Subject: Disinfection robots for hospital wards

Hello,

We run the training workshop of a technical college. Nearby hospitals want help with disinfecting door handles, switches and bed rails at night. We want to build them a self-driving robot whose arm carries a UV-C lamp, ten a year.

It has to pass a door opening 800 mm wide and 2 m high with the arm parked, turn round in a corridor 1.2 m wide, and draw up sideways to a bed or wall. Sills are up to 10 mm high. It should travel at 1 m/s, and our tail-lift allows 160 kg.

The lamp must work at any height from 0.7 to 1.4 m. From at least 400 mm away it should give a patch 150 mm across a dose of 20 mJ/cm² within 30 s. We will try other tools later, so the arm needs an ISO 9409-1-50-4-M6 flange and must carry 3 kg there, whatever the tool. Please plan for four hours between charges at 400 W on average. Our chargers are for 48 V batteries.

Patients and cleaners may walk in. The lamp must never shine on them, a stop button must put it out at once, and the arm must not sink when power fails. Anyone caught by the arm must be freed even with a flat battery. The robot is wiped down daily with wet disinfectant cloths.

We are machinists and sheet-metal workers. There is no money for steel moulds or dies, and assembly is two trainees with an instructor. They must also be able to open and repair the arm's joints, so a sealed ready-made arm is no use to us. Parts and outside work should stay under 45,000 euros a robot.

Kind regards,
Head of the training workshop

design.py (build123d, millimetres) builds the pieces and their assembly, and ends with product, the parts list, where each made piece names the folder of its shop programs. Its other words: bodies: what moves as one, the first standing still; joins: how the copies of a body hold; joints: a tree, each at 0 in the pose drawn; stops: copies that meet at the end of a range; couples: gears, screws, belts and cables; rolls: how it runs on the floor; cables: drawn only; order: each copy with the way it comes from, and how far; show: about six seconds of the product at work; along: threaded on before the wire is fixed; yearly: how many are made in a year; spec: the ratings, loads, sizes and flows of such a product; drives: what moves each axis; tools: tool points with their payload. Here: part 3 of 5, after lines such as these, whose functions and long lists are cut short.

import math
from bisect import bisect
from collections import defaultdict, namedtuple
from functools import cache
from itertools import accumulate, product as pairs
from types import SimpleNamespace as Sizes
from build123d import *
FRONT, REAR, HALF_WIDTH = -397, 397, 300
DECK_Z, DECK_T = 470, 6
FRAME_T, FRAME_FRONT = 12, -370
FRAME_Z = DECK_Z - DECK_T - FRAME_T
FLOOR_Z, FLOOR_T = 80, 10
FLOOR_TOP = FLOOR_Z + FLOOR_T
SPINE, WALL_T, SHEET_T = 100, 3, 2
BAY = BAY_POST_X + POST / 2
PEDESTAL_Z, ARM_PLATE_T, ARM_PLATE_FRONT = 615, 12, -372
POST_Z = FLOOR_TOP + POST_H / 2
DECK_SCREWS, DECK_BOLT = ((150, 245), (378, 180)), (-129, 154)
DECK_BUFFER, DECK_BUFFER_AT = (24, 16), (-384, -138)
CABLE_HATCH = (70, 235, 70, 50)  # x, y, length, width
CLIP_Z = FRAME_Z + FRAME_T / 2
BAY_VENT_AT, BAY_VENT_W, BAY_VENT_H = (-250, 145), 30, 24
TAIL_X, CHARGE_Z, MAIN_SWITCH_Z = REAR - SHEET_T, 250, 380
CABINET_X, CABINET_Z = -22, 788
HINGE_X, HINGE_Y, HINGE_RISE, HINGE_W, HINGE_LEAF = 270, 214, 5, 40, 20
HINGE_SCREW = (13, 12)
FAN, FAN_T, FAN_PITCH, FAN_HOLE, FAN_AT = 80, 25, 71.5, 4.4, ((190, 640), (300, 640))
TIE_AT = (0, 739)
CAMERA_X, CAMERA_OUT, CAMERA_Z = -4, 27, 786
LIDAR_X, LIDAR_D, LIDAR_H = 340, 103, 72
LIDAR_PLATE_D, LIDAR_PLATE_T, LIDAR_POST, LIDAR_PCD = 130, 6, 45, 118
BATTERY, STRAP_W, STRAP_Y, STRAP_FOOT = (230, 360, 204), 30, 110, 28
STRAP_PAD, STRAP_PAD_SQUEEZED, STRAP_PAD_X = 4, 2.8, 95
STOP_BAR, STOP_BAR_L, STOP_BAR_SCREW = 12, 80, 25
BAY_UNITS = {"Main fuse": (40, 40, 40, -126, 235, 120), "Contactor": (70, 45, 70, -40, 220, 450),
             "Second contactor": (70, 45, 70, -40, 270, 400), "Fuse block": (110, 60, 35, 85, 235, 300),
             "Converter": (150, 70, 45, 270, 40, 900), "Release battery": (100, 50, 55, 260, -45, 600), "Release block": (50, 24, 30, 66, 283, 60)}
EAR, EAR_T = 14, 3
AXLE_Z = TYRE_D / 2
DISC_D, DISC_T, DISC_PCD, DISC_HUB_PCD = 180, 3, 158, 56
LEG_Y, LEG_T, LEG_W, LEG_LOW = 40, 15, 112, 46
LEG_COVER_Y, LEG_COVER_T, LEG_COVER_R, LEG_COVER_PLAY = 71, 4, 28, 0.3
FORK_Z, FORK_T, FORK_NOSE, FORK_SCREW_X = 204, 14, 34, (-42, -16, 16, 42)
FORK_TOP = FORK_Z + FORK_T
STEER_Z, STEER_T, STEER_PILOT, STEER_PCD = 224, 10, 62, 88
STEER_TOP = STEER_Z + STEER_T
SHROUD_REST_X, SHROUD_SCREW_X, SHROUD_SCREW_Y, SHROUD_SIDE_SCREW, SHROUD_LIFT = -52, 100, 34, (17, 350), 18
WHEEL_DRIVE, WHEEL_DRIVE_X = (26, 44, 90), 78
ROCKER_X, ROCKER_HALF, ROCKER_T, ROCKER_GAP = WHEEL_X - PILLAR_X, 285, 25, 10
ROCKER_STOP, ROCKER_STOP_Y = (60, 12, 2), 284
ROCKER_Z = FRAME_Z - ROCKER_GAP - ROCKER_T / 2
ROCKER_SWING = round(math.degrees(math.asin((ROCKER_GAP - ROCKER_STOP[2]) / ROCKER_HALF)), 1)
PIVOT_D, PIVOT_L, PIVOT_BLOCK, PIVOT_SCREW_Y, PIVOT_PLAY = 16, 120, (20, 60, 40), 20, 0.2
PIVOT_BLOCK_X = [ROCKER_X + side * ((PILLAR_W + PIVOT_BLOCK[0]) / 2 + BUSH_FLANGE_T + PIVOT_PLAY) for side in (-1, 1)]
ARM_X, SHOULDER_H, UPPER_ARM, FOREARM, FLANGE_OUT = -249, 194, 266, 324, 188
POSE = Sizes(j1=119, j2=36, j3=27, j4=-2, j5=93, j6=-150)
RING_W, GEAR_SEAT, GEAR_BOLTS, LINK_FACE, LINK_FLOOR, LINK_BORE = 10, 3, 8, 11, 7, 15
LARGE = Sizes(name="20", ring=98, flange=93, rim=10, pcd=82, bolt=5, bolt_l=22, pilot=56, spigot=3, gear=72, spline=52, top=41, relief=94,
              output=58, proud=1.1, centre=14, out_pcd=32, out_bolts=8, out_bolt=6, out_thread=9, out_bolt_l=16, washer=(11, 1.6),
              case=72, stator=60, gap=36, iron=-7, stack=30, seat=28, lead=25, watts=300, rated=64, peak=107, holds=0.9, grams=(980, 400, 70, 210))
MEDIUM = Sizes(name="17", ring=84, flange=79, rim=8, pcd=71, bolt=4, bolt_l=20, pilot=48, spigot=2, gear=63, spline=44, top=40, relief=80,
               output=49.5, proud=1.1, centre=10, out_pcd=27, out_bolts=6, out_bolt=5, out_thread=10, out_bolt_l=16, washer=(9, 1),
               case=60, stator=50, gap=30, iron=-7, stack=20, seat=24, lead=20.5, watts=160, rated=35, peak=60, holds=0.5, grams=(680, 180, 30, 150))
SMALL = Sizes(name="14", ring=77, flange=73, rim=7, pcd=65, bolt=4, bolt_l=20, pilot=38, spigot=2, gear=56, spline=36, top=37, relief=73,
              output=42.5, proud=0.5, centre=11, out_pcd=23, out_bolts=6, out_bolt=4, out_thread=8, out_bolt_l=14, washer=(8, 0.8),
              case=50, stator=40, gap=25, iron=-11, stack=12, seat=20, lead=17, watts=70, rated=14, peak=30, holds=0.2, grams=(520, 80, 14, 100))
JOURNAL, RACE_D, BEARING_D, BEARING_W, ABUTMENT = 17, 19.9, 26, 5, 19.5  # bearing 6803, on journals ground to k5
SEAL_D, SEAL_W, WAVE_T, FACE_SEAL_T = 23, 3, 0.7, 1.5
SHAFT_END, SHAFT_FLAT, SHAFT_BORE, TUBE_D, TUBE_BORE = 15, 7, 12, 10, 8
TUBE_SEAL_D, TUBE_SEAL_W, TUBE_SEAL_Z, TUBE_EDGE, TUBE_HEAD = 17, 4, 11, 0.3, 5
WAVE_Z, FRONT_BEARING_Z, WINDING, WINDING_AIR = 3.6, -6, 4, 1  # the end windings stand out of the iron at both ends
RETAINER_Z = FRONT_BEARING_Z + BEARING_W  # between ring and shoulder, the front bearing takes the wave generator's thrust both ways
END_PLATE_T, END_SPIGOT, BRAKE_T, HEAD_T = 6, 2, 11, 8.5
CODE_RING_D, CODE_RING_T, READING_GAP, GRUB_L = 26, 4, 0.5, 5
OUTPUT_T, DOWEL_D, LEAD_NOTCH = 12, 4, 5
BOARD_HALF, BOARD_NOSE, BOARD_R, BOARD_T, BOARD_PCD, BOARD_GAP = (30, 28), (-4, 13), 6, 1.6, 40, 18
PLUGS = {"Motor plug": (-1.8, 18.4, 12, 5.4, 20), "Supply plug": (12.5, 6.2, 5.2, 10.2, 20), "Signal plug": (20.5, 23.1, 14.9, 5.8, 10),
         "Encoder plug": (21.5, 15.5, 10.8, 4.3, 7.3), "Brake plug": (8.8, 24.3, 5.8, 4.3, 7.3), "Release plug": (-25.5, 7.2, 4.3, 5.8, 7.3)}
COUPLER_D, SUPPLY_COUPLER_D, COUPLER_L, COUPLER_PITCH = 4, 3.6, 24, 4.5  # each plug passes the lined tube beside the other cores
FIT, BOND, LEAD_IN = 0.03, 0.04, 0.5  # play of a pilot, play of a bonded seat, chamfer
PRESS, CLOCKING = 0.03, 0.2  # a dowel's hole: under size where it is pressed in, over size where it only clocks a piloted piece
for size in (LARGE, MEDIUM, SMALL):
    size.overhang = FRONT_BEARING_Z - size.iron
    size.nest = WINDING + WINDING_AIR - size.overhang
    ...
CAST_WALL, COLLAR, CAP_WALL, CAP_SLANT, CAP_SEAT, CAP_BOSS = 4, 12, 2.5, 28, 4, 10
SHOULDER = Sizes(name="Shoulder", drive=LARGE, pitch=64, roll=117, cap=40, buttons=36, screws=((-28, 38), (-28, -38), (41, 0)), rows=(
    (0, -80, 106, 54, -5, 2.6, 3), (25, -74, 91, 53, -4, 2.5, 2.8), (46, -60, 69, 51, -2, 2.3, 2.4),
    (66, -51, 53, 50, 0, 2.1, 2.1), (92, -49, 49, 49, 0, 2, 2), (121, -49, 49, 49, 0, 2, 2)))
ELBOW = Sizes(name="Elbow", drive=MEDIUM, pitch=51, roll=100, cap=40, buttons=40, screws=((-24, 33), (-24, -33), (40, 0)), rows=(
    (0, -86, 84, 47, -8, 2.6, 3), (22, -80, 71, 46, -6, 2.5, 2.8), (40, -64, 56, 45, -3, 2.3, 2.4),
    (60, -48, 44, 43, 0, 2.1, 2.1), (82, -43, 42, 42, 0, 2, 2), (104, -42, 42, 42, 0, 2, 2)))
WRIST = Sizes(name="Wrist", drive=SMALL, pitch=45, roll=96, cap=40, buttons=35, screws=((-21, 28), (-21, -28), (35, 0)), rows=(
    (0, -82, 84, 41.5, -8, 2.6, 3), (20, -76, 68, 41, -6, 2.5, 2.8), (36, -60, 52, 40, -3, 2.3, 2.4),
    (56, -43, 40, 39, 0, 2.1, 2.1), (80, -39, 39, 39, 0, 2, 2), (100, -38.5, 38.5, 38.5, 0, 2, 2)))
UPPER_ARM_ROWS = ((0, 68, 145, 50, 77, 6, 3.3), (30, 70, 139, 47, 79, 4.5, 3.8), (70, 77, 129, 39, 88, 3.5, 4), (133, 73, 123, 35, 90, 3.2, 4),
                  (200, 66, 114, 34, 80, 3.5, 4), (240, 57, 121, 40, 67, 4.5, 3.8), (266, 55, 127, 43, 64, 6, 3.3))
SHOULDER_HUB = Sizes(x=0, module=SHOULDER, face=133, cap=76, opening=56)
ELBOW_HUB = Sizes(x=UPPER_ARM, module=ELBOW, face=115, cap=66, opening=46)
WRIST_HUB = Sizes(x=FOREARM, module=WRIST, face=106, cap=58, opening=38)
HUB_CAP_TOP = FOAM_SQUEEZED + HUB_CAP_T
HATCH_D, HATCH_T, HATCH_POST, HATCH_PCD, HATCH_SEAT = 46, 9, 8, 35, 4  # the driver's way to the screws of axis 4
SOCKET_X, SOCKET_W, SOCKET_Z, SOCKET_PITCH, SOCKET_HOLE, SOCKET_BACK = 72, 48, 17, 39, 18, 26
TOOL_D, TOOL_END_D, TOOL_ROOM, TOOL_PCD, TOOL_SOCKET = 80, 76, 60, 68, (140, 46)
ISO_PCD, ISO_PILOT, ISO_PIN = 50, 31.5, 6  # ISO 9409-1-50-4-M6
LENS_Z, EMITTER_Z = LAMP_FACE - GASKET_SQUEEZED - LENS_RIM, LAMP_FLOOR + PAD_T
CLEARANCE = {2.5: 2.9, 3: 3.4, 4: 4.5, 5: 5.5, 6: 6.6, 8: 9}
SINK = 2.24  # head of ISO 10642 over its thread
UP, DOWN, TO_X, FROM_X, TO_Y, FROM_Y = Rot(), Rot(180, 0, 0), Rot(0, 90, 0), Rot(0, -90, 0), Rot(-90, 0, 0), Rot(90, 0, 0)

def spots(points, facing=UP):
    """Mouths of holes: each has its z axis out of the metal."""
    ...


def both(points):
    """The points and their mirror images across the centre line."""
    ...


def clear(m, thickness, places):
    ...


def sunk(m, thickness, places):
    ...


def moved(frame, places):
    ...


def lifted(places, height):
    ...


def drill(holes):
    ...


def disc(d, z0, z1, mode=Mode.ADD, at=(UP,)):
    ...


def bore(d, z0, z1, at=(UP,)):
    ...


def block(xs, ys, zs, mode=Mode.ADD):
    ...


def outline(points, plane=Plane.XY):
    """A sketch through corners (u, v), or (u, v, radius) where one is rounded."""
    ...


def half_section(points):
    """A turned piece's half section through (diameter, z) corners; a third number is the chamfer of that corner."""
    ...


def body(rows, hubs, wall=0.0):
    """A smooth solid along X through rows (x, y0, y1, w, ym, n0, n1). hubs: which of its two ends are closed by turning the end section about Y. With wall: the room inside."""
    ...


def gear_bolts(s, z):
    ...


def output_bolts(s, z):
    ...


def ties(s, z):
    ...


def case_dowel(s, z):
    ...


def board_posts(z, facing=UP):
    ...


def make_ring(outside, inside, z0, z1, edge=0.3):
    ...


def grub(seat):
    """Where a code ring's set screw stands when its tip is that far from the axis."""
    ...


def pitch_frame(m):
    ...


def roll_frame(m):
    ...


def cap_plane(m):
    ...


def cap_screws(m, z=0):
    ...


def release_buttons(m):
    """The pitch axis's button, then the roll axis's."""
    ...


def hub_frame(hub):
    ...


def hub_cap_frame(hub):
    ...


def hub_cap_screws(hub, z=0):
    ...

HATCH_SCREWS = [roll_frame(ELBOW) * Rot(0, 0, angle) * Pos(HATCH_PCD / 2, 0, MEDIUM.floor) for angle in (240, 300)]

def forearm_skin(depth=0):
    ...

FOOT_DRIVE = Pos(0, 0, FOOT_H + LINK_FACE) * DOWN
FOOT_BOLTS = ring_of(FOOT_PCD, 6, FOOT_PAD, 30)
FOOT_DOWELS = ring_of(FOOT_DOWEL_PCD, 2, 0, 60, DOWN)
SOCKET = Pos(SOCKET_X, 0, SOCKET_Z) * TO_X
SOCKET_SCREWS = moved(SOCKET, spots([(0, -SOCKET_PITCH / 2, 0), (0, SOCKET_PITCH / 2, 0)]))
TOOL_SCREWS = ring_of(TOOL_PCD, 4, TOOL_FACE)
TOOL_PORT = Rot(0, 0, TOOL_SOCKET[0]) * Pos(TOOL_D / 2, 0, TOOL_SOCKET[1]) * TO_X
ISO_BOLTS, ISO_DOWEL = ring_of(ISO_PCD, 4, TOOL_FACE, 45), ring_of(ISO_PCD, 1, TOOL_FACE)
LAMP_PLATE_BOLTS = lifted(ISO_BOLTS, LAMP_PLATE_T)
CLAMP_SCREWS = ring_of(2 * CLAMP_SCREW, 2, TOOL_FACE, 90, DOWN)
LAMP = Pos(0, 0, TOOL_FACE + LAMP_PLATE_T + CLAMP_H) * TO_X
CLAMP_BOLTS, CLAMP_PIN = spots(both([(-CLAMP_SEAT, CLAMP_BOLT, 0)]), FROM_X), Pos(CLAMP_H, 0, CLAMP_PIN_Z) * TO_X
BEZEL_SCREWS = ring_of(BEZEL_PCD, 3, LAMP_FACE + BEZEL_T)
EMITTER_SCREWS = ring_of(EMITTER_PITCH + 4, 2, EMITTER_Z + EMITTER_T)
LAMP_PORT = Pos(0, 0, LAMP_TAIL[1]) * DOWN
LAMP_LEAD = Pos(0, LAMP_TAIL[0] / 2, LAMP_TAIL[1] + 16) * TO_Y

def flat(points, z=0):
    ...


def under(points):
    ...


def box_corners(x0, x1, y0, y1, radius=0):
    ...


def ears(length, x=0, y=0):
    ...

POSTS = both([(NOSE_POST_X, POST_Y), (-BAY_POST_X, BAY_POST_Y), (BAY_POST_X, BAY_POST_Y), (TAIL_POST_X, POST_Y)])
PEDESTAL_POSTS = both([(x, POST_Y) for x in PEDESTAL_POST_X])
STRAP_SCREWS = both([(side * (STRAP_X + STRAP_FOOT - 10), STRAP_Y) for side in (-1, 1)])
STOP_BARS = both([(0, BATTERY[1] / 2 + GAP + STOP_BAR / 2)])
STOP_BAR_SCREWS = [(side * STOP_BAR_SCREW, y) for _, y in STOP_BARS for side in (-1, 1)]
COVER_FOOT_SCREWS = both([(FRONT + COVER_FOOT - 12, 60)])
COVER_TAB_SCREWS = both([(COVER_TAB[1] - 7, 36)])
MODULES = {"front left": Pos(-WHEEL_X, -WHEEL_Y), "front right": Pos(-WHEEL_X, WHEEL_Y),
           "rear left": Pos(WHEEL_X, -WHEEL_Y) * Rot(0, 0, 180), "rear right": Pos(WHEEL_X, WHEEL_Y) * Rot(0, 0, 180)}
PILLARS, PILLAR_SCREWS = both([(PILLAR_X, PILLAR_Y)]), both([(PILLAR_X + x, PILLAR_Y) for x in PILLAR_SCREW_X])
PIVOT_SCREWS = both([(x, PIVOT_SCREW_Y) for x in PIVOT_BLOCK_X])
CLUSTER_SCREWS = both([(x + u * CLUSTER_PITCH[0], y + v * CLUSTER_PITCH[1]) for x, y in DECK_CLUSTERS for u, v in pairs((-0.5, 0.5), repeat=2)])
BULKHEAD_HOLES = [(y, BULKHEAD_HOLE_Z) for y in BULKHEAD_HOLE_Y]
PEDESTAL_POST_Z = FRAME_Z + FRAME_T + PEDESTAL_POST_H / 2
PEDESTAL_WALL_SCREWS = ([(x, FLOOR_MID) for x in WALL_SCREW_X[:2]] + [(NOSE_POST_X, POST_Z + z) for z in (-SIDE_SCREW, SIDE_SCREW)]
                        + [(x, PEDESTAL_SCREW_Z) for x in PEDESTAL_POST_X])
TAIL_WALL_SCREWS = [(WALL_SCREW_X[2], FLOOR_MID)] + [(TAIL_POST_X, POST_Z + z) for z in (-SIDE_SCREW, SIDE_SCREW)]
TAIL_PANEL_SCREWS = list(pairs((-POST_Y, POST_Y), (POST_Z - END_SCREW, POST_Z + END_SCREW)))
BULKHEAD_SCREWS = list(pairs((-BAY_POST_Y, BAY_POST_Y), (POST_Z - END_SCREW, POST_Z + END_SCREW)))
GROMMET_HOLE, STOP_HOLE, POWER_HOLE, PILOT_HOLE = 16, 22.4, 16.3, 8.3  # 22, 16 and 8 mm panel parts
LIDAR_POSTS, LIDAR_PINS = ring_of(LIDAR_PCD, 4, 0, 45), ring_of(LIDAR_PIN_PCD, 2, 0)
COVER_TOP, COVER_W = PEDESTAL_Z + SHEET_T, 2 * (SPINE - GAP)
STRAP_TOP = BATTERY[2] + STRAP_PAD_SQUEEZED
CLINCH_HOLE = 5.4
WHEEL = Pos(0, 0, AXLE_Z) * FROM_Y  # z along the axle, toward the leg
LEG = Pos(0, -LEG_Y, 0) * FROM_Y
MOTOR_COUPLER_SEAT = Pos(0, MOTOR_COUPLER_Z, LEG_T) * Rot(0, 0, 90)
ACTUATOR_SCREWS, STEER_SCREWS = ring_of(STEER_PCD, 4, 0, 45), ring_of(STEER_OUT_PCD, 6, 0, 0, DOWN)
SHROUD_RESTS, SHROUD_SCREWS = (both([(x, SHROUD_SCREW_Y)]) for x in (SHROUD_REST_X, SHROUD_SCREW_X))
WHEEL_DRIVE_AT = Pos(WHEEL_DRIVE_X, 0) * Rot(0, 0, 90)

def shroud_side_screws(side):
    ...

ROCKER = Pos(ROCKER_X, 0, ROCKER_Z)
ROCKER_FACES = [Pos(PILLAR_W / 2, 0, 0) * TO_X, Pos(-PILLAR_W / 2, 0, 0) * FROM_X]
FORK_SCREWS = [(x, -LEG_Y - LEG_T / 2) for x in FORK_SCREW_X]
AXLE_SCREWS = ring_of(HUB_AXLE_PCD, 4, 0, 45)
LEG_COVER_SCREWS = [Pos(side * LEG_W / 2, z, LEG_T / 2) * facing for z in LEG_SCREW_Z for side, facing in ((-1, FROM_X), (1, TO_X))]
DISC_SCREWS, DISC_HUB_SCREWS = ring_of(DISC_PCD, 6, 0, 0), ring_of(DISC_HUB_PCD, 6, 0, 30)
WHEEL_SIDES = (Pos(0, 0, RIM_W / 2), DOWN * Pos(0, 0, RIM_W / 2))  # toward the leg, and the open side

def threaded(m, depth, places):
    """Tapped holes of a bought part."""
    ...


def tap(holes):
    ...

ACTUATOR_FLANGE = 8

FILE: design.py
def make_fan():
    with BuildPart() as fan:
        extrude(outline(box_corners(-FAN / 2, FAN / 2, -FAN / 2, FAN / 2, 4)), FAN_T)
        bore(FAN - 4, 0, FAN_T)
        disc(32, 0, FAN_T - 2)
        with Locations((0, 0, 1.5)):
            with PolarLocations(27, 4, 45):
                Box(26, 3, 3)
        with PolarLocations(25, 7):
            with Locations(Pos(0, 0, 14) * Rot(40, 0, 0)):
                Box(22, 18, 1.2)
        bore(FAN_HOLE, 0, FAN_T, flat(pairs((-FAN_PITCH / 2, FAN_PITCH / 2), repeat=2)))
    return fan.part


GUARD_T = 1.6


def make_fan_guard():
    with BuildPart() as guard:
        with BuildSketch():
            for d in range(FAN - 4, 10, -15):
                Circle(d / 2)
                Circle(d / 2 - GUARD_T, mode=Mode.SUBTRACT)
            with PolarLocations(0, 2, 45, 180):
                Rectangle(FAN_PITCH * math.sqrt(2), GUARD_T)
            with GridLocations(FAN_PITCH, FAN_PITCH, 2, 2):
                Circle(4)
                Circle(CLEARANCE[4] / 2, mode=Mode.SUBTRACT)
        extrude(amount=GUARD_T)
    return guard.part


LIDAR_BAND = (15, 57)
LIDAR_HOLE = threaded(6.35, 8, spots([(0, 0, 0)], DOWN))


def make_lidar():
    low, high = LIDAR_BAND
    with BuildPart() as lidar:
        revolve(half_section([(0, 0), (LIDAR_D, 0, 1), (LIDAR_D, low), (LIDAR_D - 8, low), (LIDAR_D - 8, high), (LIDAR_D, high),
                              (LIDAR_D, LIDAR_H - 2, 1.5), (0, LIDAR_H)]), Axis.Z)
        disc(12, LIDAR_D / 2 - 2, LIDAR_D / 2 + 16, at=[Pos(0, 0, low / 2) * TO_Y])
        bore(DOWEL_D + CLOCKING, 0, 5.5, LIDAR_PINS)
        tap(LIDAR_HOLE)
    return lidar.part


CAMERA = (25, 90, 25)
CAMERA_HOLE = threaded(6.35, 8, spots([(0, 0, 0)], DOWN))


def camera_face(inset, x):
    with BuildSketch(Plane.YZ.offset(x)) as face:
        with Locations((0, CAMERA[2] / 2)):
            SlotOverall(CAMERA[1] - 2 * inset, CAMERA[2] - 2 * inset)
    return face.sketch


def make_camera():
    with BuildPart() as camera:
        extrude(camera_face(0, -CAMERA[0] / 2), CAMERA[0])
        fillet(camera.faces().sort_by(Axis.X)[0].edges(), 4)
        extrude(camera_face(2, CAMERA[0] / 2), -1.5, mode=Mode.SUBTRACT)
        tap(CAMERA_HOLE)
    return camera.part


def make_camera_glass():
    with BuildPart() as glass:
        extrude(camera_face(2, CAMERA[0] / 2), -1.5)
        bore(9, -0.5, 0, spots([(CAMERA[0] / 2, y, CAMERA[2] / 2) for y in (-32, -17, 11, 32)], TO_X))
    return glass.part


def make_inertial_unit():
    with BuildPart() as unit:
        block((-13, 13), (-36, 36), (0, 22))
        fillet(unit.edges().filter_by(Axis.Y), 4)
        block((-6, 6), (-60, -36), (6, 16))
        tap(CAMERA_HOLE)
    return unit.part


def hinge_leaf(side, knuckles):
    block((side * (HINGE_RISE + 0.2), side * HINGE_LEAF), (-HINGE_W / 2, HINGE_W / 2), (-HINGE_RISE, 0))
    for span in knuckles:
        disc(2 * HINGE_RISE - 0.4, *span, at=[TO_Y])
        block((0, side * HINGE_LEAF), span, (0.2 - HINGE_RISE, 0))
    drill(sunk(4, HINGE_RISE, flat(both([(side * HINGE_SCREW[0], HINGE_SCREW[1])]))))


def make_fixed_leaf():
    knuckles = [(side * HINGE_W / 4, side * HINGE_W / 2) for side in (-1, 1)]
    with BuildPart() as leaf:
        hinge_leaf(1, knuckles)
        for span in knuckles:
            block((0, 4), span, (0, 8))
        disc(4, -HINGE_W / 2, HINGE_W / 2, at=[TO_Y])
    return leaf.part


def make_moving_leaf():
    with BuildPart() as leaf:
        hinge_leaf(-1, [(0.1 - HINGE_W / 4, HINGE_W / 4 - 0.1)])
        bore(4.05, -HINGE_W, HINGE_W, [TO_Y])
    return leaf.part


KNOB_HOLE = threaded(4, 7, spots([(0, 0, 0)], DOWN))


def make_knob():
    with BuildPart() as knob:
        revolve(half_section([(0, 0), (7, 0), (7, 8), (12, 9), (12, 12, 1), (0, 12)]), Axis.Z)
        tap(KNOB_HOLE)
    return knob.part


def make_deck_buffer():
    d, height = DECK_BUFFER
    with BuildPart() as buffer:
        disc(d, 0, height)
        fillet(buffer.edges().sort_by(Axis.Z)[-1], 5)
    return buffer.part


def make_skirt_clip():
    with BuildPart() as clip:
        block((-13, 13), (-5, DECK_Z - CLIP_Z), (0, 4))
        chamfer(clip.faces().sort_by(Axis.Z)[-1].edges(), 1)
        drill(clear(4, 4, flat([(0, 0)], 4)))
    return clip.part


CLIP_BASE, CLIP_ROOM = 1.5, (10, 5)

def make_cable_clip(width, length):
    """An adhesive base with a loop for two cables, which run along y."""
    wide, high = CLIP_ROOM
    with BuildPart() as clip:
        block((-width / 2, width / 2), (-length / 2, length / 2), (0, CLIP_BASE))
        extrude(outline([(-wide / 2 - 1, 0), (wide / 2 + 1, 0), (wide / 2 + 1, CLIP_BASE + high + 1, 3), (-wide / 2 - 1, CLIP_BASE + high + 1, 3)],
                        Plane.XZ), 3, both=True)
        extrude(outline(box_corners(-wide / 2, wide / 2, CLIP_BASE, CLIP_BASE + high, 2), Plane.XZ), 3, both=True, mode=Mode.SUBTRACT)
    return clip.part


def make_strap_pad():
    with BuildPart() as pad:
        block((-STRAP_W / 2, STRAP_W / 2), (-STRAP_W / 2, STRAP_W / 2), (-STRAP_PAD, 0))
    return pad.part


def make_edge_strip():
    """Lines the deck's cable hatch"""
    length, width = CABLE_HATCH[2:]
    with BuildPart() as strip:
        with BuildSketch():
            RectangleRounded(length, width, 10)
            offset(amount=-2, mode=Mode.SUBTRACT)
        extrude(amount=DECK_T)
    return strip.part


def make_gland(thread, flats, height, cable):
    """A cable gland: its thread points to -z"""
    with BuildPart() as gland:
        revolve(half_section([(cable, -GLAND_THREAD[thread]), (thread, -GLAND_THREAD[thread]), (thread, 0), (0.8 * flats, 0), (0.8 * flats, 5.5),
                              (1.1 * flats, 5.5),
                              (1.1 * flats, height, flats / 8), (cable, height)]), Axis.Z)
        hexagon(flats, 0, 3.5)
        bore(cable, 0, 3.5)
    return gland.part


GLAND_THREAD = {8: 5, 16: 8}


def make_panel_part(thread, bezel, front, back):
    """A button, lamp or socket for a round hole; the panel's face is z = 0."""
    with BuildPart() as part:
        revolve(half_section([(0, -back), (thread, -back), (thread, 0), (bezel, 0), (bezel, front, min(front / 3, 2)), (0, front)]), Axis.Z)
    return part.part


def make_bay_vent():
    """The battery bay breathes through a membrane under this hood."""
    with BuildPart() as vent:
        extrude(outline(box_corners(-BAY_VENT_W / 2, BAY_VENT_W / 2, -BAY_VENT_W / 2, BAY_VENT_W / 2, 3)), BAY_VENT_H)
        chamfer(vent.faces().sort_by(Axis.Z)[-1].edges(), 2)
        disc(22, -10, 0)
        bore(16, -10, BAY_VENT_H - 3)
    return vent.part


def make_mushroom():
    with BuildPart() as head:
        disc(32, 24, 38)
        fillet(head.edges().sort_by(Axis.Z)[-1], 5)
        disc(20, 20, 24)
    return head.part


def make_grommet():
    with BuildPart() as grommet:
        revolve(half_section([(12, 1.5), (GROMMET_HOLE + 4, 1.5, 1), (GROMMET_HOLE + 4, 0), (GROMMET_HOLE, 0), (GROMMET_HOLE, -SHEET_T),
                              (GROMMET_HOLE + 1.4, -SHEET_T),
                              (GROMMET_HOLE - 1, -SHEET_T - 2), (12, -SHEET_T - 2)]), Axis.Z)
    return grommet.part


# ---------------------------------------------------------------- standard parts
SOCKET_KEY = {2.5: 2, 3: 2.5, 4: 3, 5: 4, 6: 5, 6.35: 4.76, 8: 6}
CAP_HEAD = {2.5: 4.5, 3: 5.5, 4: 7, 5: 8.5, 6: 10, 6.35: 9.5, 8: 13}
NUT = {3: (5.5, 2.4), 4: (7, 3.2), 8: (11, 3), 16: (19, 3), 22: (26, 4)}


def hexagon(across_flats, z0, z1, mode=Mode.ADD):
    with BuildSketch(Plane.XY.offset(z0)) as sketch:
        RegularPolygon(across_flats / 2, 6, major_radius=False)
    extrude(sketch.sketch, z1 - z0, mode=mode)


@cache
def make_screw(kind, m, length):
    """kind: cap (ISO 4762), sunk (ISO 10642), button (ISO 7380), set (ISO 4026) or tapping; the shank points to -z."""
    heads = {"cap": lambda: [(m, 0), (CAP_HEAD[m], 0), (CAP_HEAD[m], m, m / 10), (0, m)],
             "sunk": lambda: [(m, (1 - SINK) * m / 2), (SINK * m, 0), (0, 0)],
             "button": lambda: [(m, 0), (1.9 * m, 0), (1.9 * m, 0.1 * m), (1.5 * m, 0.38 * m), (0.8 * m, 0.55 * m), (0, 0.55 * m)],
             "tapping": lambda: [(m, 0), (1.9 * m, 0), (1.9 * m, 0.4 * m), (1.2 * m, 0.7 * m), (0, 0.7 * m)],
             "set": lambda: [(m, 0), (0, 0)]}
    head = heads[kind]()
    with BuildPart() as screw:
        revolve(half_section([(0, -length), (m, -length, m / 10), *head]), Axis.Z)
        hexagon(SOCKET_KEY[m] if kind == "cap" else 0.6 * m, head[-1][1] - 0.45 * m, head[-1][1], Mode.SUBTRACT)
    return screw.part


def make_output_washer(s):
    """Its bore lies behind the screw's rolled thread, and stands at the thread's diameter"""
    outside, thickness = s.washer
    return make_ring(outside, s.out_bolt, 0, thickness, 0)


GLAND_NUT, LOCK_NUT = (22, 5), (7, 5)


def make_nut(m, sizes=None):
    flats, height = sizes or NUT[m]
    with BuildPart() as nut:
        hexagon(flats, 0, height)
        bore(m, 0, height)
    return nut.part


def make_clinch_nut():
    with BuildPart() as nut:
        disc(7.9, 0, 2)
        disc(CLINCH_HOLE, -0.9, 0)
        bore(4, -1, 2)
    return nut.part


def make_dowel(d, length):
    with BuildPart() as dowel:
        revolve(half_section([(0, 0), (d, 0, 0.4), (d, length, 0.4), (0, length)]), Axis.Z)
    return dowel.part


def make_relieved_pin():
    """The second pin of a pair: its nose, the first half, bears only across the line between the two. It is bonded in that position"""
    with BuildPart() as pin:
        revolve(half_section([(0, 0), (ISO_PIN - 0.02, 0, 0.4), (ISO_PIN - 0.02, 6), (ISO_PIN, 6), (ISO_PIN, 12, 0.4), (0, 12)]), Axis.Z)
        for side in (-1, 1):
            block((side * (ISO_PIN / 2 - 0.6), side * ISO_PIN), (-ISO_PIN, ISO_PIN), (0, 6), Mode.SUBTRACT)
    return pin.part


STUD = 5


def make_standoff(length):
    """M3, a stud below and a tapped hole above."""
    with BuildPart() as standoff:
        hexagon(5, 0, length)
        disc(3, -STUD, 0)
        bore(3, length - 7, length)
    return standoff.part


# ---------------------------------------------------------------- where every copy sits, on which body, and in which order it goes in
PLACES, BODIES, JOINS, ORDER, SCREWS = defaultdict(list), defaultdict(list, base=[]), [], [], {}
JOINTS, COUPLES, DRIVES = [], [], []


def copies(piece, on, places):
    first = len(PLACES[piece])
    PLACES[piece] += places
    names = [f"{piece}-{first + k + 1}" for k in range(len(places))]
    BODIES[on] += names
    return names


def copy(piece, on, place):
    return copies(piece, on, [place])[0]


def spot(place):
    return [round(v, 3) for v in place.position]


def axis(place):
    return [round(v, 6) for v in place.z_axis.direction]


def put(names, way=None, travel=0):
    """A step of the order: these come down the z axis of way."""
    return {"put": [names] if isinstance(names, str) else names, **({"from": axis(way), "travel": travel} if way else {})}


def led_in(step, *moves):
    """The same step, for pieces that go on round a corner after their straight way out."""
    return {"put": step["put"], "path": [[v * step["travel"] for v in step["from"]], *map(list, moves)]}


def group(name, steps):
    ORDER.append({"group": name, "steps": steps})
    return "@" + name


def screws(kind, m, length, on, places, bright=False):
    """Each screw is set with medium threadlocker, unless it has a lock nut or cuts its own thread."""
    name = f"{kind.capitalize()} screw M{m}x{length}" + " bright" * bright
    SCREWS[name] = (kind, m, length)
    return put(copies(name, on, places), places[0], length + 10)


def inch_screw(length, place):
    return put(copy(f"Sensor screw {length}", "base", place), place, 20)


def nuts(m, on, places):
    return put(copies(f"Nut M{m}", on, places), places[0], 12)


def behind(places, depth):
    """The far side of a stack, facing away from it."""
    return [p * Pos(0, 0, -depth) * DOWN for p in places]


def hinge(name, on, moves, frame, span=None):
    JOINTS.append({"name": name, "type": "hinge", "on": on, "moves": moves, "at": spot(frame), "axis": axis(frame),
                   **({"range": list(span)} if span else {})})


def drive(joint, s, frame, case, output, seat, span, case_moves):
    """One arm drive, built aside, and the steps that fit it in its housing.
    With the harness drawn out of the tube, and two set screws and three ties out, encoder and brake come off."""
    rotor, front, back = joint + " rotor", frame, frame * DOWN
    fixed = {n: copy(f"{n} {s.name}", case, frame) for n in ("Motor case", "End plate", "Stator", "Circular spline", "Output bearing outer",
        "Brake magnet", "Encoder head")}
    fast = {n: copy(f"{n} {s.name}", rotor, frame) for n in ("Rotor shaft", "Magnet ring", "Wave generator", "Brake disc")}
    slow = {n: copy(f"{n} {s.name}", output, seat) for n in ("Flexspline", "Output bearing inner", "Cable tube", "Tube liner")}
    p = {**fixed, **fast, **slow}
    seats = lifted([frame], FRONT_BEARING_Z) + lifted([frame], s.back + END_SPIGOT - BEARING_W)
    outer, inner = copies("Rotor bearing outer", case, seats), copies("Rotor bearing inner", rotor, seats)
    retainer = copy("Retaining ring", rotor, frame * Pos(0, 0, RETAINER_Z))
    seal = copy("Lip seal", case, frame * Pos(0, 0, GEAR_SEAT - SEAL_W))
    washer = copy("Wave washer", case, seats[1] * Pos(0, 0, -WAVE_T))
    on_shaft, on_tube, tail = frame * Pos(0, 0, s.shaft_end), frame * Pos(0, 0, s.tube_end), frame * Pos(0, 0, s.tail)
    motor_ring, output_ring = copy("Motor code ring", rotor, on_shaft), copy("Output code ring", output, on_tube)
    tail_bearing = [copy("Tube bearing outer", case, tail), copy("Tube bearing inner", output, tail)]
    tube_seal, wiper = copy("Tube seal", rotor, frame * Pos(0, 0, TUBE_SEAL_Z)), copy(f"Face seal {s.name}", case, frame)
    sleeve = copy("Lead sleeve", case, frame * Pos(s.lead, 0, s.brake))
    clocking = copy("Dowel 4x10", case, frame * case_dowel(s, -7.5)[0])
    JOINS.extend([[p["Stator"], p["Motor case"], "glue"], [p["Magnet ring"], p["Rotor shaft"], "glue"],
                  [p["Wave generator"], p["Rotor shaft"], "glue"], [outer[0], p["Motor case"], "glue"],
                  [p["Cable tube"], p["Output bearing inner"], "glue"], [seal, p["Motor case"], "press"], [tube_seal, p["Wave generator"], "press"],
                  [tail_bearing[0], p["Encoder head"], "press"], [wiper, p["Output bearing outer"], "glue"],
                  [clocking, case.capitalize() + " housing-1", "press"], [sleeve, p["End plate"], "press"],
                  *([ring, p["Rotor shaft"], "press"] for ring in inner)])
    hinge(joint, *((output, case) if case_moves else (case, output)), frame, span)
    hinge(rotor, case, rotor, frame)
    COUPLES.append({"follows": rotor, "drive": joint, "ratio": RATIO if case_moves else -RATIO, "between": [p["Wave generator"], p["Flexspline"]],
                    "unit": True})
    DRIVES.append({"joint": joint, "by": [p["Stator"], p["Magnet ring"]], "rated": s.rated, "peak": s.peak, "speed": 180, "brake": True})
    shaft = group(rotor, [put(p["Rotor shaft"]), put(p["Magnet ring"], back, 70)])
    tube = group(joint + " tube", [put(p["Cable tube"]), put(p["Tube liner"], front, 130)])
    unit = group(joint + " drive", [
        put(p["Motor case"]), put([outer[0], inner[0]], back, 60), put(p["Stator"], back, 60), put(shaft, back, 70),
        put(retainer, front, 20), put(seal, front, 20),
        put([outer[1], inner[1]], back, 40), put(washer, back, 40), put(p["End plate"], back, 40), put(sleeve, back, 10),
        put(p["Wave generator"], front, 20), put(tube_seal, front, 10),
        put([p[n] for n in ("Circular spline", "Output bearing outer", "Output bearing inner", "Flexspline")], front, 20),
        put([p["Brake magnet"], p["Brake disc"]], back, 30), put(motor_ring, back, 15),
        screws("set", 2.5, GRUB_L, rotor, [on_shaft * grub(SHAFT_FLAT - FIT)]), put(p["Encoder head"], back, 15), put(tail_bearing, back, 10),
        screws("cap", 2.5, 30, case, moved(frame, ties(s, s.tail))), put(tube, front, 130), put(output_ring, back, 15),
        screws("set", 2.5, GRUB_L, output, [on_tube * grub(TUBE_D / 2)])])
    return [put(clocking, front, 15), put(unit, front, 80), screws("cap", s.bolt, s.bolt_l, case, moved(frame, gear_bolts(s, s.bolt_seat))),
            put(wiper, front, 30)]


def board_frame(m):
    """The underside of a module's driver board, which stands on the pitch drive's tail and faces the cap."""
    return pitch_frame(m) * Pos(0, 0, m.drive.tail - BOARD_GAP) * DOWN


def module(m, frame, pitch, roll):
    """A two-axis module, built aside. pitch, roll: the joint's name, the body on its output and the frame of its seat, its range, and whether the module is its moving side."""
    on = m.name.lower()
    steps = [put(copy(m.name + " housing", on, frame))]
    for (joint, *rest), face in ((roll, roll_frame(m)), (pitch, pitch_frame(m))):
        steps += drive(joint, m.drive, frame * face, on, *rest)
    board, face = frame * board_frame(m), frame * cap_plane(m).location
    bare = copy("Driver board", on, board)
    plugs = [name for plug, (x, y, *_) in PLUGS.items() for name in copies(plug, on, moved(board, flat(both([(x, y)]), BOARD_T)))]
    JOINS.extend([plug, bare, "solder"] for plug in plugs)
    buttons = moved(frame, release_buttons(m))
    cap = group(on + " cap", [put(copy(m.name + " cap", on, frame)), put(copies("Release button", on, buttons), face, 25),
                              put(copies("Panel nut M8", on, behind(buttons, CAP_WALL)), face * DOWN, 60)])
    steps += [put(copies("Board standoff", on, moved(board, board_posts(-BOARD_GAP))), board, 60),
              put(group(on + " board", [put(bare), put(plugs, board, 10)]), face, 80), screws("cap", 3, 6, on, moved(board, board_posts(BOARD_T))),
              put(copy(m.name + " gasket", on, face), face, 60), put(cap, face, 60),
              screws("cap", 3, 8, on, moved(frame, cap_screws(m, CAP_SEAT)))]
    return group(on, steps)


def output_screws(s, on, frame):
    """Screws a link to a gear's output; M6 are tightened to 15 Nm, M5 to 9 Nm and M4 to 4.5 Nm.
    The screws are of class 10.9, and come with their washers on."""
    seats = moved(frame, output_bolts(s, s.floor))
    step = screws("cap", s.out_bolt, s.out_bolt_l, on, lifted(seats, s.washer[1]))
    sets = zip(step["put"], copies(f"Output washer {s.name}", on, seats), seats)
    return {**step, "put": [group(screw + " with washer", [put(screw), put(washer, seat * DOWN, step["travel"])]) for screw, washer, seat in sets]}


def couple_leads(on, frame, *way_out):
    """Both leads reach out of the opening and are plugged together there, by hand; then the plugs are pushed in with their slack."""
    seat = COUPLER_SEATS[on]
    supply = moved(seat, flat(both([(0, COUPLER_PITCH)]))) if on != "tool" else []
    return {"put": [copy("Harness coupler", on, seat), *copies("Supply coupler", on, supply)],
            "path": [list((frame * Pos(*move)).position - frame.position) for move in way_out]}


def screw_hub(hub, on, link):
    return output_screws(hub.module.drive, on, link * hub_frame(hub))


def close_hub(hub, on, link):
    frame = link * hub_cap_frame(hub)
    return [*(put(copy(f"{hub.module.name} hub {n}", on, frame), frame, 15) for n in ("gasket", "cap")),
            screws("sunk", 3, 8, on, moved(frame, hub_cap_screws(hub, HUB_CAP_TOP)))]


RATIO = 100
AT_FOOT = Pos(ARM_X, 0, PEDESTAL_Z)
AT_J2 = AT_FOOT * Pos(0, 0, SHOULDER_H) * Rot(0, 0, POSE.j1)
AT_SHOULDER, AT_UPPER_ARM = AT_J2 * Rot(0, 90, 0), AT_J2 * Rot(0, -POSE.j2, 0)
AT_ELBOW = AT_UPPER_ARM * Pos(UPPER_ARM, 0, 0) * Rot(0, POSE.j3, 0)
AT_FOREARM = AT_ELBOW * Rot(POSE.j4, 0, 0)
AT_WRIST = AT_FOREARM * Pos(FOREARM, 0, 0) * Rot(0, POSE.j5, 0)
AT_TOOL = AT_WRIST * roll_frame(WRIST) * Rot(0, 0, POSE.j6)
AT_LAMP = AT_TOOL * LAMP
AT_TOOL_PORT = AT_TOOL * Rot(0, 0, TOOL_SOCKET[0])
COUPLER_SEATS = {"base": AT_FOOT * Pos(4, -24, SOCKET_Z), "upper arm": AT_UPPER_ARM * Pos(100, 110, 8) * TO_Y,
                 "forearm": AT_FOREARM * Pos(244, 82, 6) * TO_Y, "tool": AT_TOOL_PORT * Pos(0, -8, 52)}
TURN = 360  # each way, counted by the encoders without power too; with the lamp's cable on, the controller keeps the roll axes within half of that


def about(limit, angle):
    return -limit - angle, limit - angle


def on_skin(skin, x, z):
    """A place on a link's outer side, with z out of the skin and y along the link."""
    point, normal = skin.find_intersection_points(Axis((x, 200, z), (0, -1, 0)))[0]
    return Plane(point, Vector(1, 0, 0).cross(normal), normal).location


ARM_CLIPS = {"upper arm": [AT_UPPER_ARM * on_skin(body(UPPER_ARM_ROWS, (True, True)), x, -8) for x in (82, 153, 200)],
             "forearm": [AT_FOREARM * on_skin(forearm_skin(), 235, -7)]}


def lamp():
    part = {n: copy(n, "tool", AT_LAMP) for n in ("Lamp body", "Thermal pad", "Emitter", "Reflector", "Lens gasket", "Bezel")}
    lens = copy("Lens", "tool", AT_LAMP * Pos(0, 0, LENS_Z))
    return group("lamp", [
        put(part["Lamp body"]), *(put(part[n], AT_LAMP, 40) for n in ("Thermal pad", "Emitter")),
        screws("button", 2.5, 6, "tool", moved(AT_LAMP, EMITTER_SCREWS)),
        put(part["Reflector"], AT_LAMP, 40), put(lens, AT_LAMP, 10), *(put(part[n], AT_LAMP, 15) for n in ("Lens gasket", "Bezel")),
        screws("sunk", 3, 12, "tool", moved(AT_LAMP, BEZEL_SCREWS), bright=True),
        put(copy("Vent plug", "tool", AT_LAMP * LAMP_PORT), AT_LAMP * LAMP_PORT, 15),
        put(copy("Lamp gland", "tool", AT_LAMP * LAMP_LEAD), AT_LAMP * LAMP_LEAD, 10)])


def arm():
    waist, roll = AT_FOOT * FOOT_DRIVE, AT_FOREARM * roll_frame(ELBOW)
    shoulder = module(SHOULDER, AT_SHOULDER, ("shoulder", "upper arm", AT_UPPER_ARM * hub_frame(SHOULDER_HUB), about(135, 90 - POSE.j2), False),
                      ("waist", "base", waist, about(TURN, 180 - POSE.j1), True))
    socket = AT_FOOT * SOCKET
    lower = group("arm foot", [put(shoulder), put(copy("Arm foot", "base", AT_FOOT), waist, 40), output_screws(LARGE, "base", waist),
                               put(copy("Arm socket", "base", socket), socket, 15),
                               screws("cap", 3, 8, "base", lifted(moved(AT_FOOT, SOCKET_SCREWS), 3)), couple_leads("base", AT_FOOT, (0, 0, -40))])
    elbow = module(ELBOW, AT_ELBOW, ("elbow", "upper arm", AT_UPPER_ARM * hub_frame(ELBOW_HUB), about(150, POSE.j3), True),
                   ("forearm roll", "forearm", roll, about(TURN, POSE.j4), False))
    wrist = module(WRIST, AT_WRIST, ("wrist pitch", "forearm", AT_FOREARM * hub_frame(WRIST_HUB), about(147, POSE.j5), True),
                   ("tool roll", "tool", AT_TOOL, about(TURN, 0), False))
    dowels = [copy(name, "base", AT_FOOT * p) for name, p in zip(("Dowel 6x16", "Relieved pin"), lifted(FOOT_DOWELS, -6))]
    pin = copy("Relieved pin", "tool", AT_TOOL * ISO_DOWEL[0] * Pos(0, 0, -6))
    plug, hatch, tape = copy("Arm plug", "base", socket), copy("Forearm hatch", "forearm", AT_FOREARM), copy("Hatch seal", "forearm", AT_FOREARM)
    JOINS.extend([[dowels[0], "Arm plate-1", "press"], [dowels[1], "Arm plate-1", "glue"], [pin, "Lamp plate-1", "glue"], [tape, hatch, "glue"]])
    key = copy("Dowel 4x10", "tool", AT_LAMP * CLAMP_PIN * Pos(0, 0, -10.5))
    JOINS.append([key, "Lamp clamp-1", "press"])
    mount = group("lamp mount", [put(copy("Lamp clamp", "tool", AT_LAMP)), put(key, AT_TOOL * DOWN, 15),
                                 put(copy("Lamp plate", "tool", AT_TOOL), AT_TOOL * DOWN, 10),
                                 screws("sunk", 4, 12, "tool", moved(AT_TOOL, CLAMP_SCREWS)), put(pin, AT_TOOL * DOWN, 15)])
    clips = [(copy("Cable clip", link, p), link, p) for link, places in ARM_CLIPS.items() for p in places]
    JOINS.extend([clip, link.capitalize() + "-1", "glue"] for clip, link, _ in clips)
    return [
        put(dowels, UP, 15), put(lower, UP, 20), put(plug, socket, 12),
        # For the two bolts under the shoulder, the waist is turned a quarter turn with its brake released.
        *(led_in(screws("cap", 6, 20, "base", [AT_FOOT * p], bright=True), (p.position.X, p.position.Y, 0)) for p in FOOT_BOLTS),
        put(copy("Upper arm", "upper arm", AT_UPPER_ARM), AT_UPPER_ARM * TO_Y, 40), screw_hub(SHOULDER_HUB, "upper arm", AT_UPPER_ARM),
        put(elbow, AT_UPPER_ARM * FROM_Y, 40), screw_hub(ELBOW_HUB, "upper arm", AT_UPPER_ARM),
        couple_leads("upper arm", AT_UPPER_ARM, (-35, 9, 0), (-32, 2.5, 0), (-33, 0, 0), (0, 60, 0)),
        *close_hub(SHOULDER_HUB, "upper arm", AT_UPPER_ARM), *close_hub(ELBOW_HUB, "upper arm", AT_UPPER_ARM),
        put(copy("Forearm", "forearm", AT_FOREARM), roll, 40), output_screws(MEDIUM, "forearm", roll),
        # The elbow's lead is fed through the forearm and out of the wrist's hub before the hatch is shut; it is coupled once the wrist is on.
        put(group("hatch", [put(hatch), put(tape, roll, 50)]), roll, 90),
        screws("cap", 2.5, 8, "forearm", lifted(moved(AT_FOREARM, HATCH_SCREWS), HATCH_SEAT)),
        put(wrist, AT_FOREARM * FROM_Y, 40), screw_hub(WRIST_HUB, "forearm", AT_FOREARM),
        couple_leads("forearm", AT_FOREARM, (29, 11, -6), (17, 2.5, 0), (34, 0, 0), (0, 60, 0)), *close_hub(WRIST_HUB, "forearm", AT_FOREARM),
        put(copy("Tool cylinder", "tool", AT_TOOL), AT_TOOL, 40), output_screws(SMALL, "tool", AT_TOOL),
        put(copy("Round socket", "tool", AT_TOOL * TOOL_PORT), AT_TOOL * TOOL_PORT, 15), couple_leads("tool", AT_TOOL, (0, 0, 50)),
        put(copy("Tool flange", "tool", AT_TOOL), AT_TOOL, 10), screws("sunk", 3, 12, "tool", moved(AT_TOOL, TOOL_SCREWS), bright=True),
        put(mount, AT_TOOL, 12), screws("sunk", 6, 16, "tool", moved(AT_TOOL, LAMP_PLATE_BOLTS)), put(lamp(), AT_TOOL, 40),
        put(copy("Clamp cap", "tool", AT_LAMP), AT_TOOL, 40), screws("cap", 3, 16, "tool", moved(AT_LAMP, CLAMP_BOLTS)),
        *(put(clip, p, 10) for clip, _, p in clips)]


def unit(name, length, frame, on="base"):
    return [put(copy(name, on, frame), UP, 30), screws("cap", 4, 8, on, moved(frame, flat(ears(length), EAR_T)))]


def units(listed, z):
    return [step for name, (length, _, _, x, y, _) in listed.items() for step in unit(name, length, Pos(x, y, z))]


WHEELS = []


def carrier(corner):
    return "rocker" if "rear" in corner else "base"


def rocker():
    """The beam on its pin, between the two blocks."""
    beam, bushes = copy("Rocker", "rocker", ROCKER), copies("Rocker bush", "rocker", moved(ROCKER, ROCKER_FACES))
    blocks = flat([(x, 0) for x in PIVOT_BLOCK_X], ROCKER_Z)
    JOINS.extend([bush, beam, "press"] for bush in bushes)
    hinge("rocker", "base", "rocker", ROCKER * TO_X, (-ROCKER_SWING, ROCKER_SWING))
    JOINTS[-1]["holds_by"] = "load"
    return group("rocker", [
        put(beam), *(put(bush, face, 20) for bush, face in zip(bushes, ROCKER_FACES)),
        put(copy("Dowel 16x120", "base", ROCKER * TO_X * Pos(0, 0, -PIVOT_L / 2)), TO_X, PIVOT_L),
        *(put(copy("Pivot block", "base", place), way, 25) for place, way in zip(blocks, (FROM_X, TO_X))),
        screws("set", 6, 10, "base", behind(blocks, PIVOT_D / 2 + 10))])


def wheel_module(corner, at):
    """The fork's lead is laid in its groove and up the steering shaft before the fork goes on; the hub motor plugs into it under the leg cover."""
    on, fork, wheel, axle, leg = carrier(corner), corner + " fork", corner + " wheel", at * WHEEL, at * LEG
    shell, hub = copy("Hub motor shell", wheel, axle), copy("Hub motor axle", fork, axle)
    case, output = copy("Steering actuator", on, at), copy("Steering output", fork, at)
    rim, tyre = copy("Rim", wheel, axle), copy("Front tyre" if "front" in corner else "Rear tyre", wheel, axle)
    inside, outside = moved(axle, WHEEL_SIDES)
    JOINS.append([tyre, rim, "glue"])
    hinge(corner + " steer", on, fork, at * Pos(0, 0, STEER_Z), (-180, 180))
    hinge(corner + " drive", fork, wheel, at * Pos(0, 0, AXLE_Z) * (FROM_Y if "front" in corner else TO_Y))
    # The steering gives its rated torque up to half of its top speed.
    DRIVES.extend([{"joint": corner + " steer", "by": [case, output], "rated": 22, "peak": 57, "speed": 360},
                   {"joint": corner + " drive", "by": [hub, shell], "rated": 12, "peak": 35, "speed": 750, "brake": True}])
    WHEELS.append([corner + " drive", tyre])
    wheel_set = group(wheel, [
        put(rim), put(tyre, axle, 70), put([shell, hub], axle, 70), put(copy("Outer disc", wheel, outside), outside, 10),
        screws("sunk", 3, 8, wheel, lifted(moved(outside, DISC_SCREWS + DISC_HUB_SCREWS), DISC_T), bright=True),
        put(copy("Inner disc", wheel, inside), inside, 25), screws("sunk", 3, 8, wheel, lifted(moved(inside, DISC_SCREWS), DISC_T), bright=True)])
    shank = copy("Leg", fork, leg)
    fork_set = group(fork, [put(shank), put(copy("Fork top", fork, at * Pos(0, 0, FORK_Z)), UP, 10),
                            screws("sunk", 5, 25, fork, moved(at, flat(FORK_SCREWS, FORK_TOP)))])
    plate, top = at * Pos(0, 0, STEER_Z), at * Pos(0, 0, STEER_TOP)
    covers = lifted(moved(leg, LEG_COVER_SCREWS), LEG_COVER_T)
    coupler = copy("Motor coupler", fork, leg * MOTOR_COUPLER_SEAT)
    JOINS.append([coupler, shank, "glue"])
    return group(corner, [
        put(copy("Steering plate", on, plate)), put([case, output], UP, 30),
        screws("cap", 5, 16, on, lifted(moved(top, ACTUATOR_SCREWS), ACTUATOR_FLANGE)),
        *unit("Wheel drive", WHEEL_DRIVE[1], top * WHEEL_DRIVE_AT, on),
        put(copies("Rear pillar" if on == "rocker" else "Pillar", on, moved(top, flat(PILLARS))), UP, 10),
        screws("sunk", 6, 25, on, moved(plate, under(PILLAR_SCREWS))),
        put(copy("Shroud back", on, at), UP, 220), screws("tapping", 3.9, 22, on, moved(plate, under(SHROUD_SCREWS))),
        put(fork_set, DOWN, 10), screws("sunk", 5, 20, fork, moved(at * Pos(0, 0, FORK_Z), STEER_SCREWS)),
        put(wheel_set, outside, 20), screws("cap", 6, 25, fork, lifted(moved(axle, AXLE_SCREWS), LEG_Y + LEG_T)), put(coupler, leg, 10),
        put(copy("Leg cover", fork, leg), leg, 60), screws("sunk", 3, 10, fork, covers[0::2]), screws("sunk", 3, 10, fork, covers[1::2])])


def side_panel(side, y, thickness):
    """Where a lying panel stands upright, its inner face y from the centre line; and its outer face, looking out."""
    place = Pos(0, -y if side < 0 else y + thickness, 0) * FROM_Y
    return place, lambda points: spots([(x, side * (y + thickness), z) for x, z in points], FROM_Y if side < 0 else TO_Y)


def end_panel(x):
    """The same for a panel across the robot, which begins at x and grows toward the rear."""
    return Plane((x, 0, 0), (0, 1, 0), (1, 0, 0)).location


def grommets(places, wall):
    names = copies("Grommet", "base", places)
    JOINS.extend([name, wall, "snap"] for name in names)
    return put(names, places[0], 10)


def panel_part(name, thread, place, wall=SHEET_T, extra=()):
    return [put([copy(n, "base", place) for n in (name, *extra)], place, 50),
            put(copy(f"Panel nut M{thread}", "base", behind([place], wall)[0]), place * DOWN, 45)]


def padded_strap(y):
    strap = copy("Battery strap", "base", Pos(0, y, FLOOR_TOP))
    pads = copies("Strap pad", "base", flat([(-STRAP_PAD_X, y), (STRAP_PAD_X, y)], FLOOR_TOP + STRAP_TOP))
    JOINS.extend([pad, strap, "glue"] for pad in pads)
    return group(strap.lower(), [put(strap), put(pads, DOWN, 10)])

def chassis():
    posts = [Plane((x, y, POST_Z), (math.copysign(1, x), 0, 0), (0, 0, math.copysign(1, x * y))).location for x, y in POSTS]
    floor, frame, frame_top = Pos(0, 0, FLOOR_Z), Pos(0, 0, FRAME_Z), FRAME_Z + FRAME_T
    steps = [put(copy("Floor plate", "base", floor)), put(copies("Frame post", "base", posts), UP, 10),
             screws("sunk", 8, 25, "base", moved(floor, under(POSTS))),
             put(copies("Stop bar", "base", flat(STOP_BARS, FLOOR_TOP + STOP_BAR / 2)), UP, 10),
             screws("cap", 5, 20, "base", flat(STOP_BAR_SCREWS, FLOOR_TOP + STOP_BAR)),
             put(copy("Battery", "base", Pos(0, 0, FLOOR_TOP)), UP, 30), *(put(padded_strap(y), UP, BATTERY[2] + 20) for y in (-STRAP_Y, STRAP_Y)),
             screws("button", 5, 10, "base", flat(STRAP_SCREWS, FLOOR_TOP + SHEET_T)), *units(BAY_UNITS, FLOOR_TOP)]
    for x, facing in ((-BAY - SHEET_T, FROM_X), (BAY + SHEET_T, TO_X)):
        wall = copy("Bulkhead", "base", end_panel(x - SHEET_T * (x > 0)))
        steps += [put(wall, UP, 380), screws("button", 4, 10, "base", spots([(x, *p) for p in BULKHEAD_SCREWS], facing)),
                  grommets(spots([(x, *p) for p in BULKHEAD_HOLES], facing), wall), *panel_part("Bay vent", 22, Pos(x, *BAY_VENT_AT) * facing)]
    pads = copies("Rocker stop", "base", flat(both([(ROCKER_X, ROCKER_STOP_Y)]), FRAME_Z))
    JOINS.extend([pad, "Frame plate-1", "glue"] for pad in pads)
    upper = group("frame", [put(copy("Frame plate", "base", frame)), put(pads, DOWN, 10),
                            put(copies("Pedestal post", "base", [Pos(x, y, PEDESTAL_POST_Z) * Rot(0, 0, 180 * (y < 0)) for x, y in PEDESTAL_POSTS]),
                                UP, 10),
                            screws("sunk", 8, 25, "base", moved(frame, under(PEDESTAL_POSTS))),
                            put(rocker(), DOWN, 10), screws("sunk", 8, 25, "base", flat(PIVOT_SCREWS, frame_top))])
    steps += [put(upper, UP, 20), screws("sunk", 8, 25, "base", flat(POSTS, frame_top)),
              put(copy("Arm plate", "base", Pos(0, 0, PEDESTAL_Z - ARM_PLATE_T)), UP, 10),
              screws("sunk", 6, 25, "base", flat(PEDESTAL_POSTS, PEDESTAL_Z))]
    cover = copy("Front cover", "base", UP)
    clinch = copies("Clinch nut", "base", flat(COVER_FOOT_SCREWS, FLOOR_TOP + SHEET_T))
    JOINS.extend([nut, cover, "press"] for nut in clinch)
    tail = group("tail", [put(copy("Tail panel", "base", end_panel(TAIL_X))), *panel_part("Charging socket", 22, Pos(REAR, 0, CHARGE_Z) * TO_X),
                          *panel_part("Main switch", 22, Pos(REAR, 0, MAIN_SWITCH_Z) * TO_X)])
    steps += [put(group("front cover", [put(cover), put(clinch, UP, 10)]), FROM_X, 60),
              screws("sunk", 4, 16, "base", moved(floor, under(COVER_FOOT_SCREWS))),
              screws("button", 3, 8, "base", flat(COVER_TAB_SCREWS, COVER_TOP)), put(tail, TO_X, 50),
              screws("button", 4, 10, "base", spots([(REAR, *p) for p in TAIL_PANEL_SCREWS], TO_X))]
    for side in (-1, 1):
        place, face = side_panel(side, SPINE, WALL_T)
        steps += [put(copy("Pedestal wall", "base", place), FROM_X, 380), led_in(put(copy("Tail wall", "base", place), DOWN, 40), (240, 0, 0)),
                  screws("button", 4, 10, "base", face(PEDESTAL_WALL_SCREWS + TAIL_WALL_SCREWS))]
    for corner, at in MODULES.items():
        outer_side = -math.copysign(1, at.position.X * at.position.Y)
        on = carrier(corner)
        length, seat = (40, ROCKER_Z + ROCKER_T / 2) if on == "rocker" else (25, frame_top)
        steps += [put(wheel_module(corner, at), at * FROM_X, 220),
                  led_in(screws("sunk", 6, length, on, moved(at, flat(PILLAR_SCREWS, seat))), (0, 0, 20)),
                  led_in(put(copy("Shroud", on, at), UP, SHROUD_LIFT), at.x_axis.direction * -220),
                  screws("button", 4, 16, on, moved(at, shroud_side_screws(outer_side)))]
    edging = copy("Edge strip", "base", Pos(*CABLE_HATCH[:2], frame_top))
    buffer = copy("Deck buffer", "base", Pos(*DECK_BUFFER_AT, frame_top) * DOWN)
    JOINS.extend([stuck, "Deck-1", "glue"] for stuck in (edging, buffer))
    return group("chassis", steps + [put(copy("Deck", "base", Pos(0, 0, frame_top)), TO_X, 400),
                                     screws("sunk", 5, 16, "base", flat(both(DECK_SCREWS), DECK_Z), bright=True),
                                     screws("sunk", 3, 12, "base", flat(CLUSTER_SCREWS, DECK_Z), bright=True),
                                     screws("button", 8, 16, "base", flat(both([DECK_BOLT]), DECK_Z), bright=True),
                                     put(edging, UP, 15), led_in(put(buffer, DOWN, 5), (-60, 0, 0))])


CAMERA_MOUNTS = [Pos(CAMERA_X, side * HALF_WIDTH, CAMERA_Z) * Rot(0, 0, 90 * side) for side in (-1, 1)]
AT_LIDAR = Pos(LIDAR_X, 0, CABINET_Z + LIDAR_POST + LIDAR_PLATE_T)
WALL_CLIP = Pos(CABINET_X, *TIE_AT) * FROM_X
HINGES = flat(both([(HINGE_X, HINGE_Y)]), CABINET_Z + HINGE_RISE)


OUT_BELOW, OUT_ABOVE = (0, 0, DECK_Z - CABINET_Z - 20), (0, 0, CABINET_Z - DECK_Z)


def inward(mount):
    """From a bracket toward the middle of the cabinet."""
    return (CABINET_X + REAR) / 2 - mount.position.X, -mount.position.Y / 2, 0
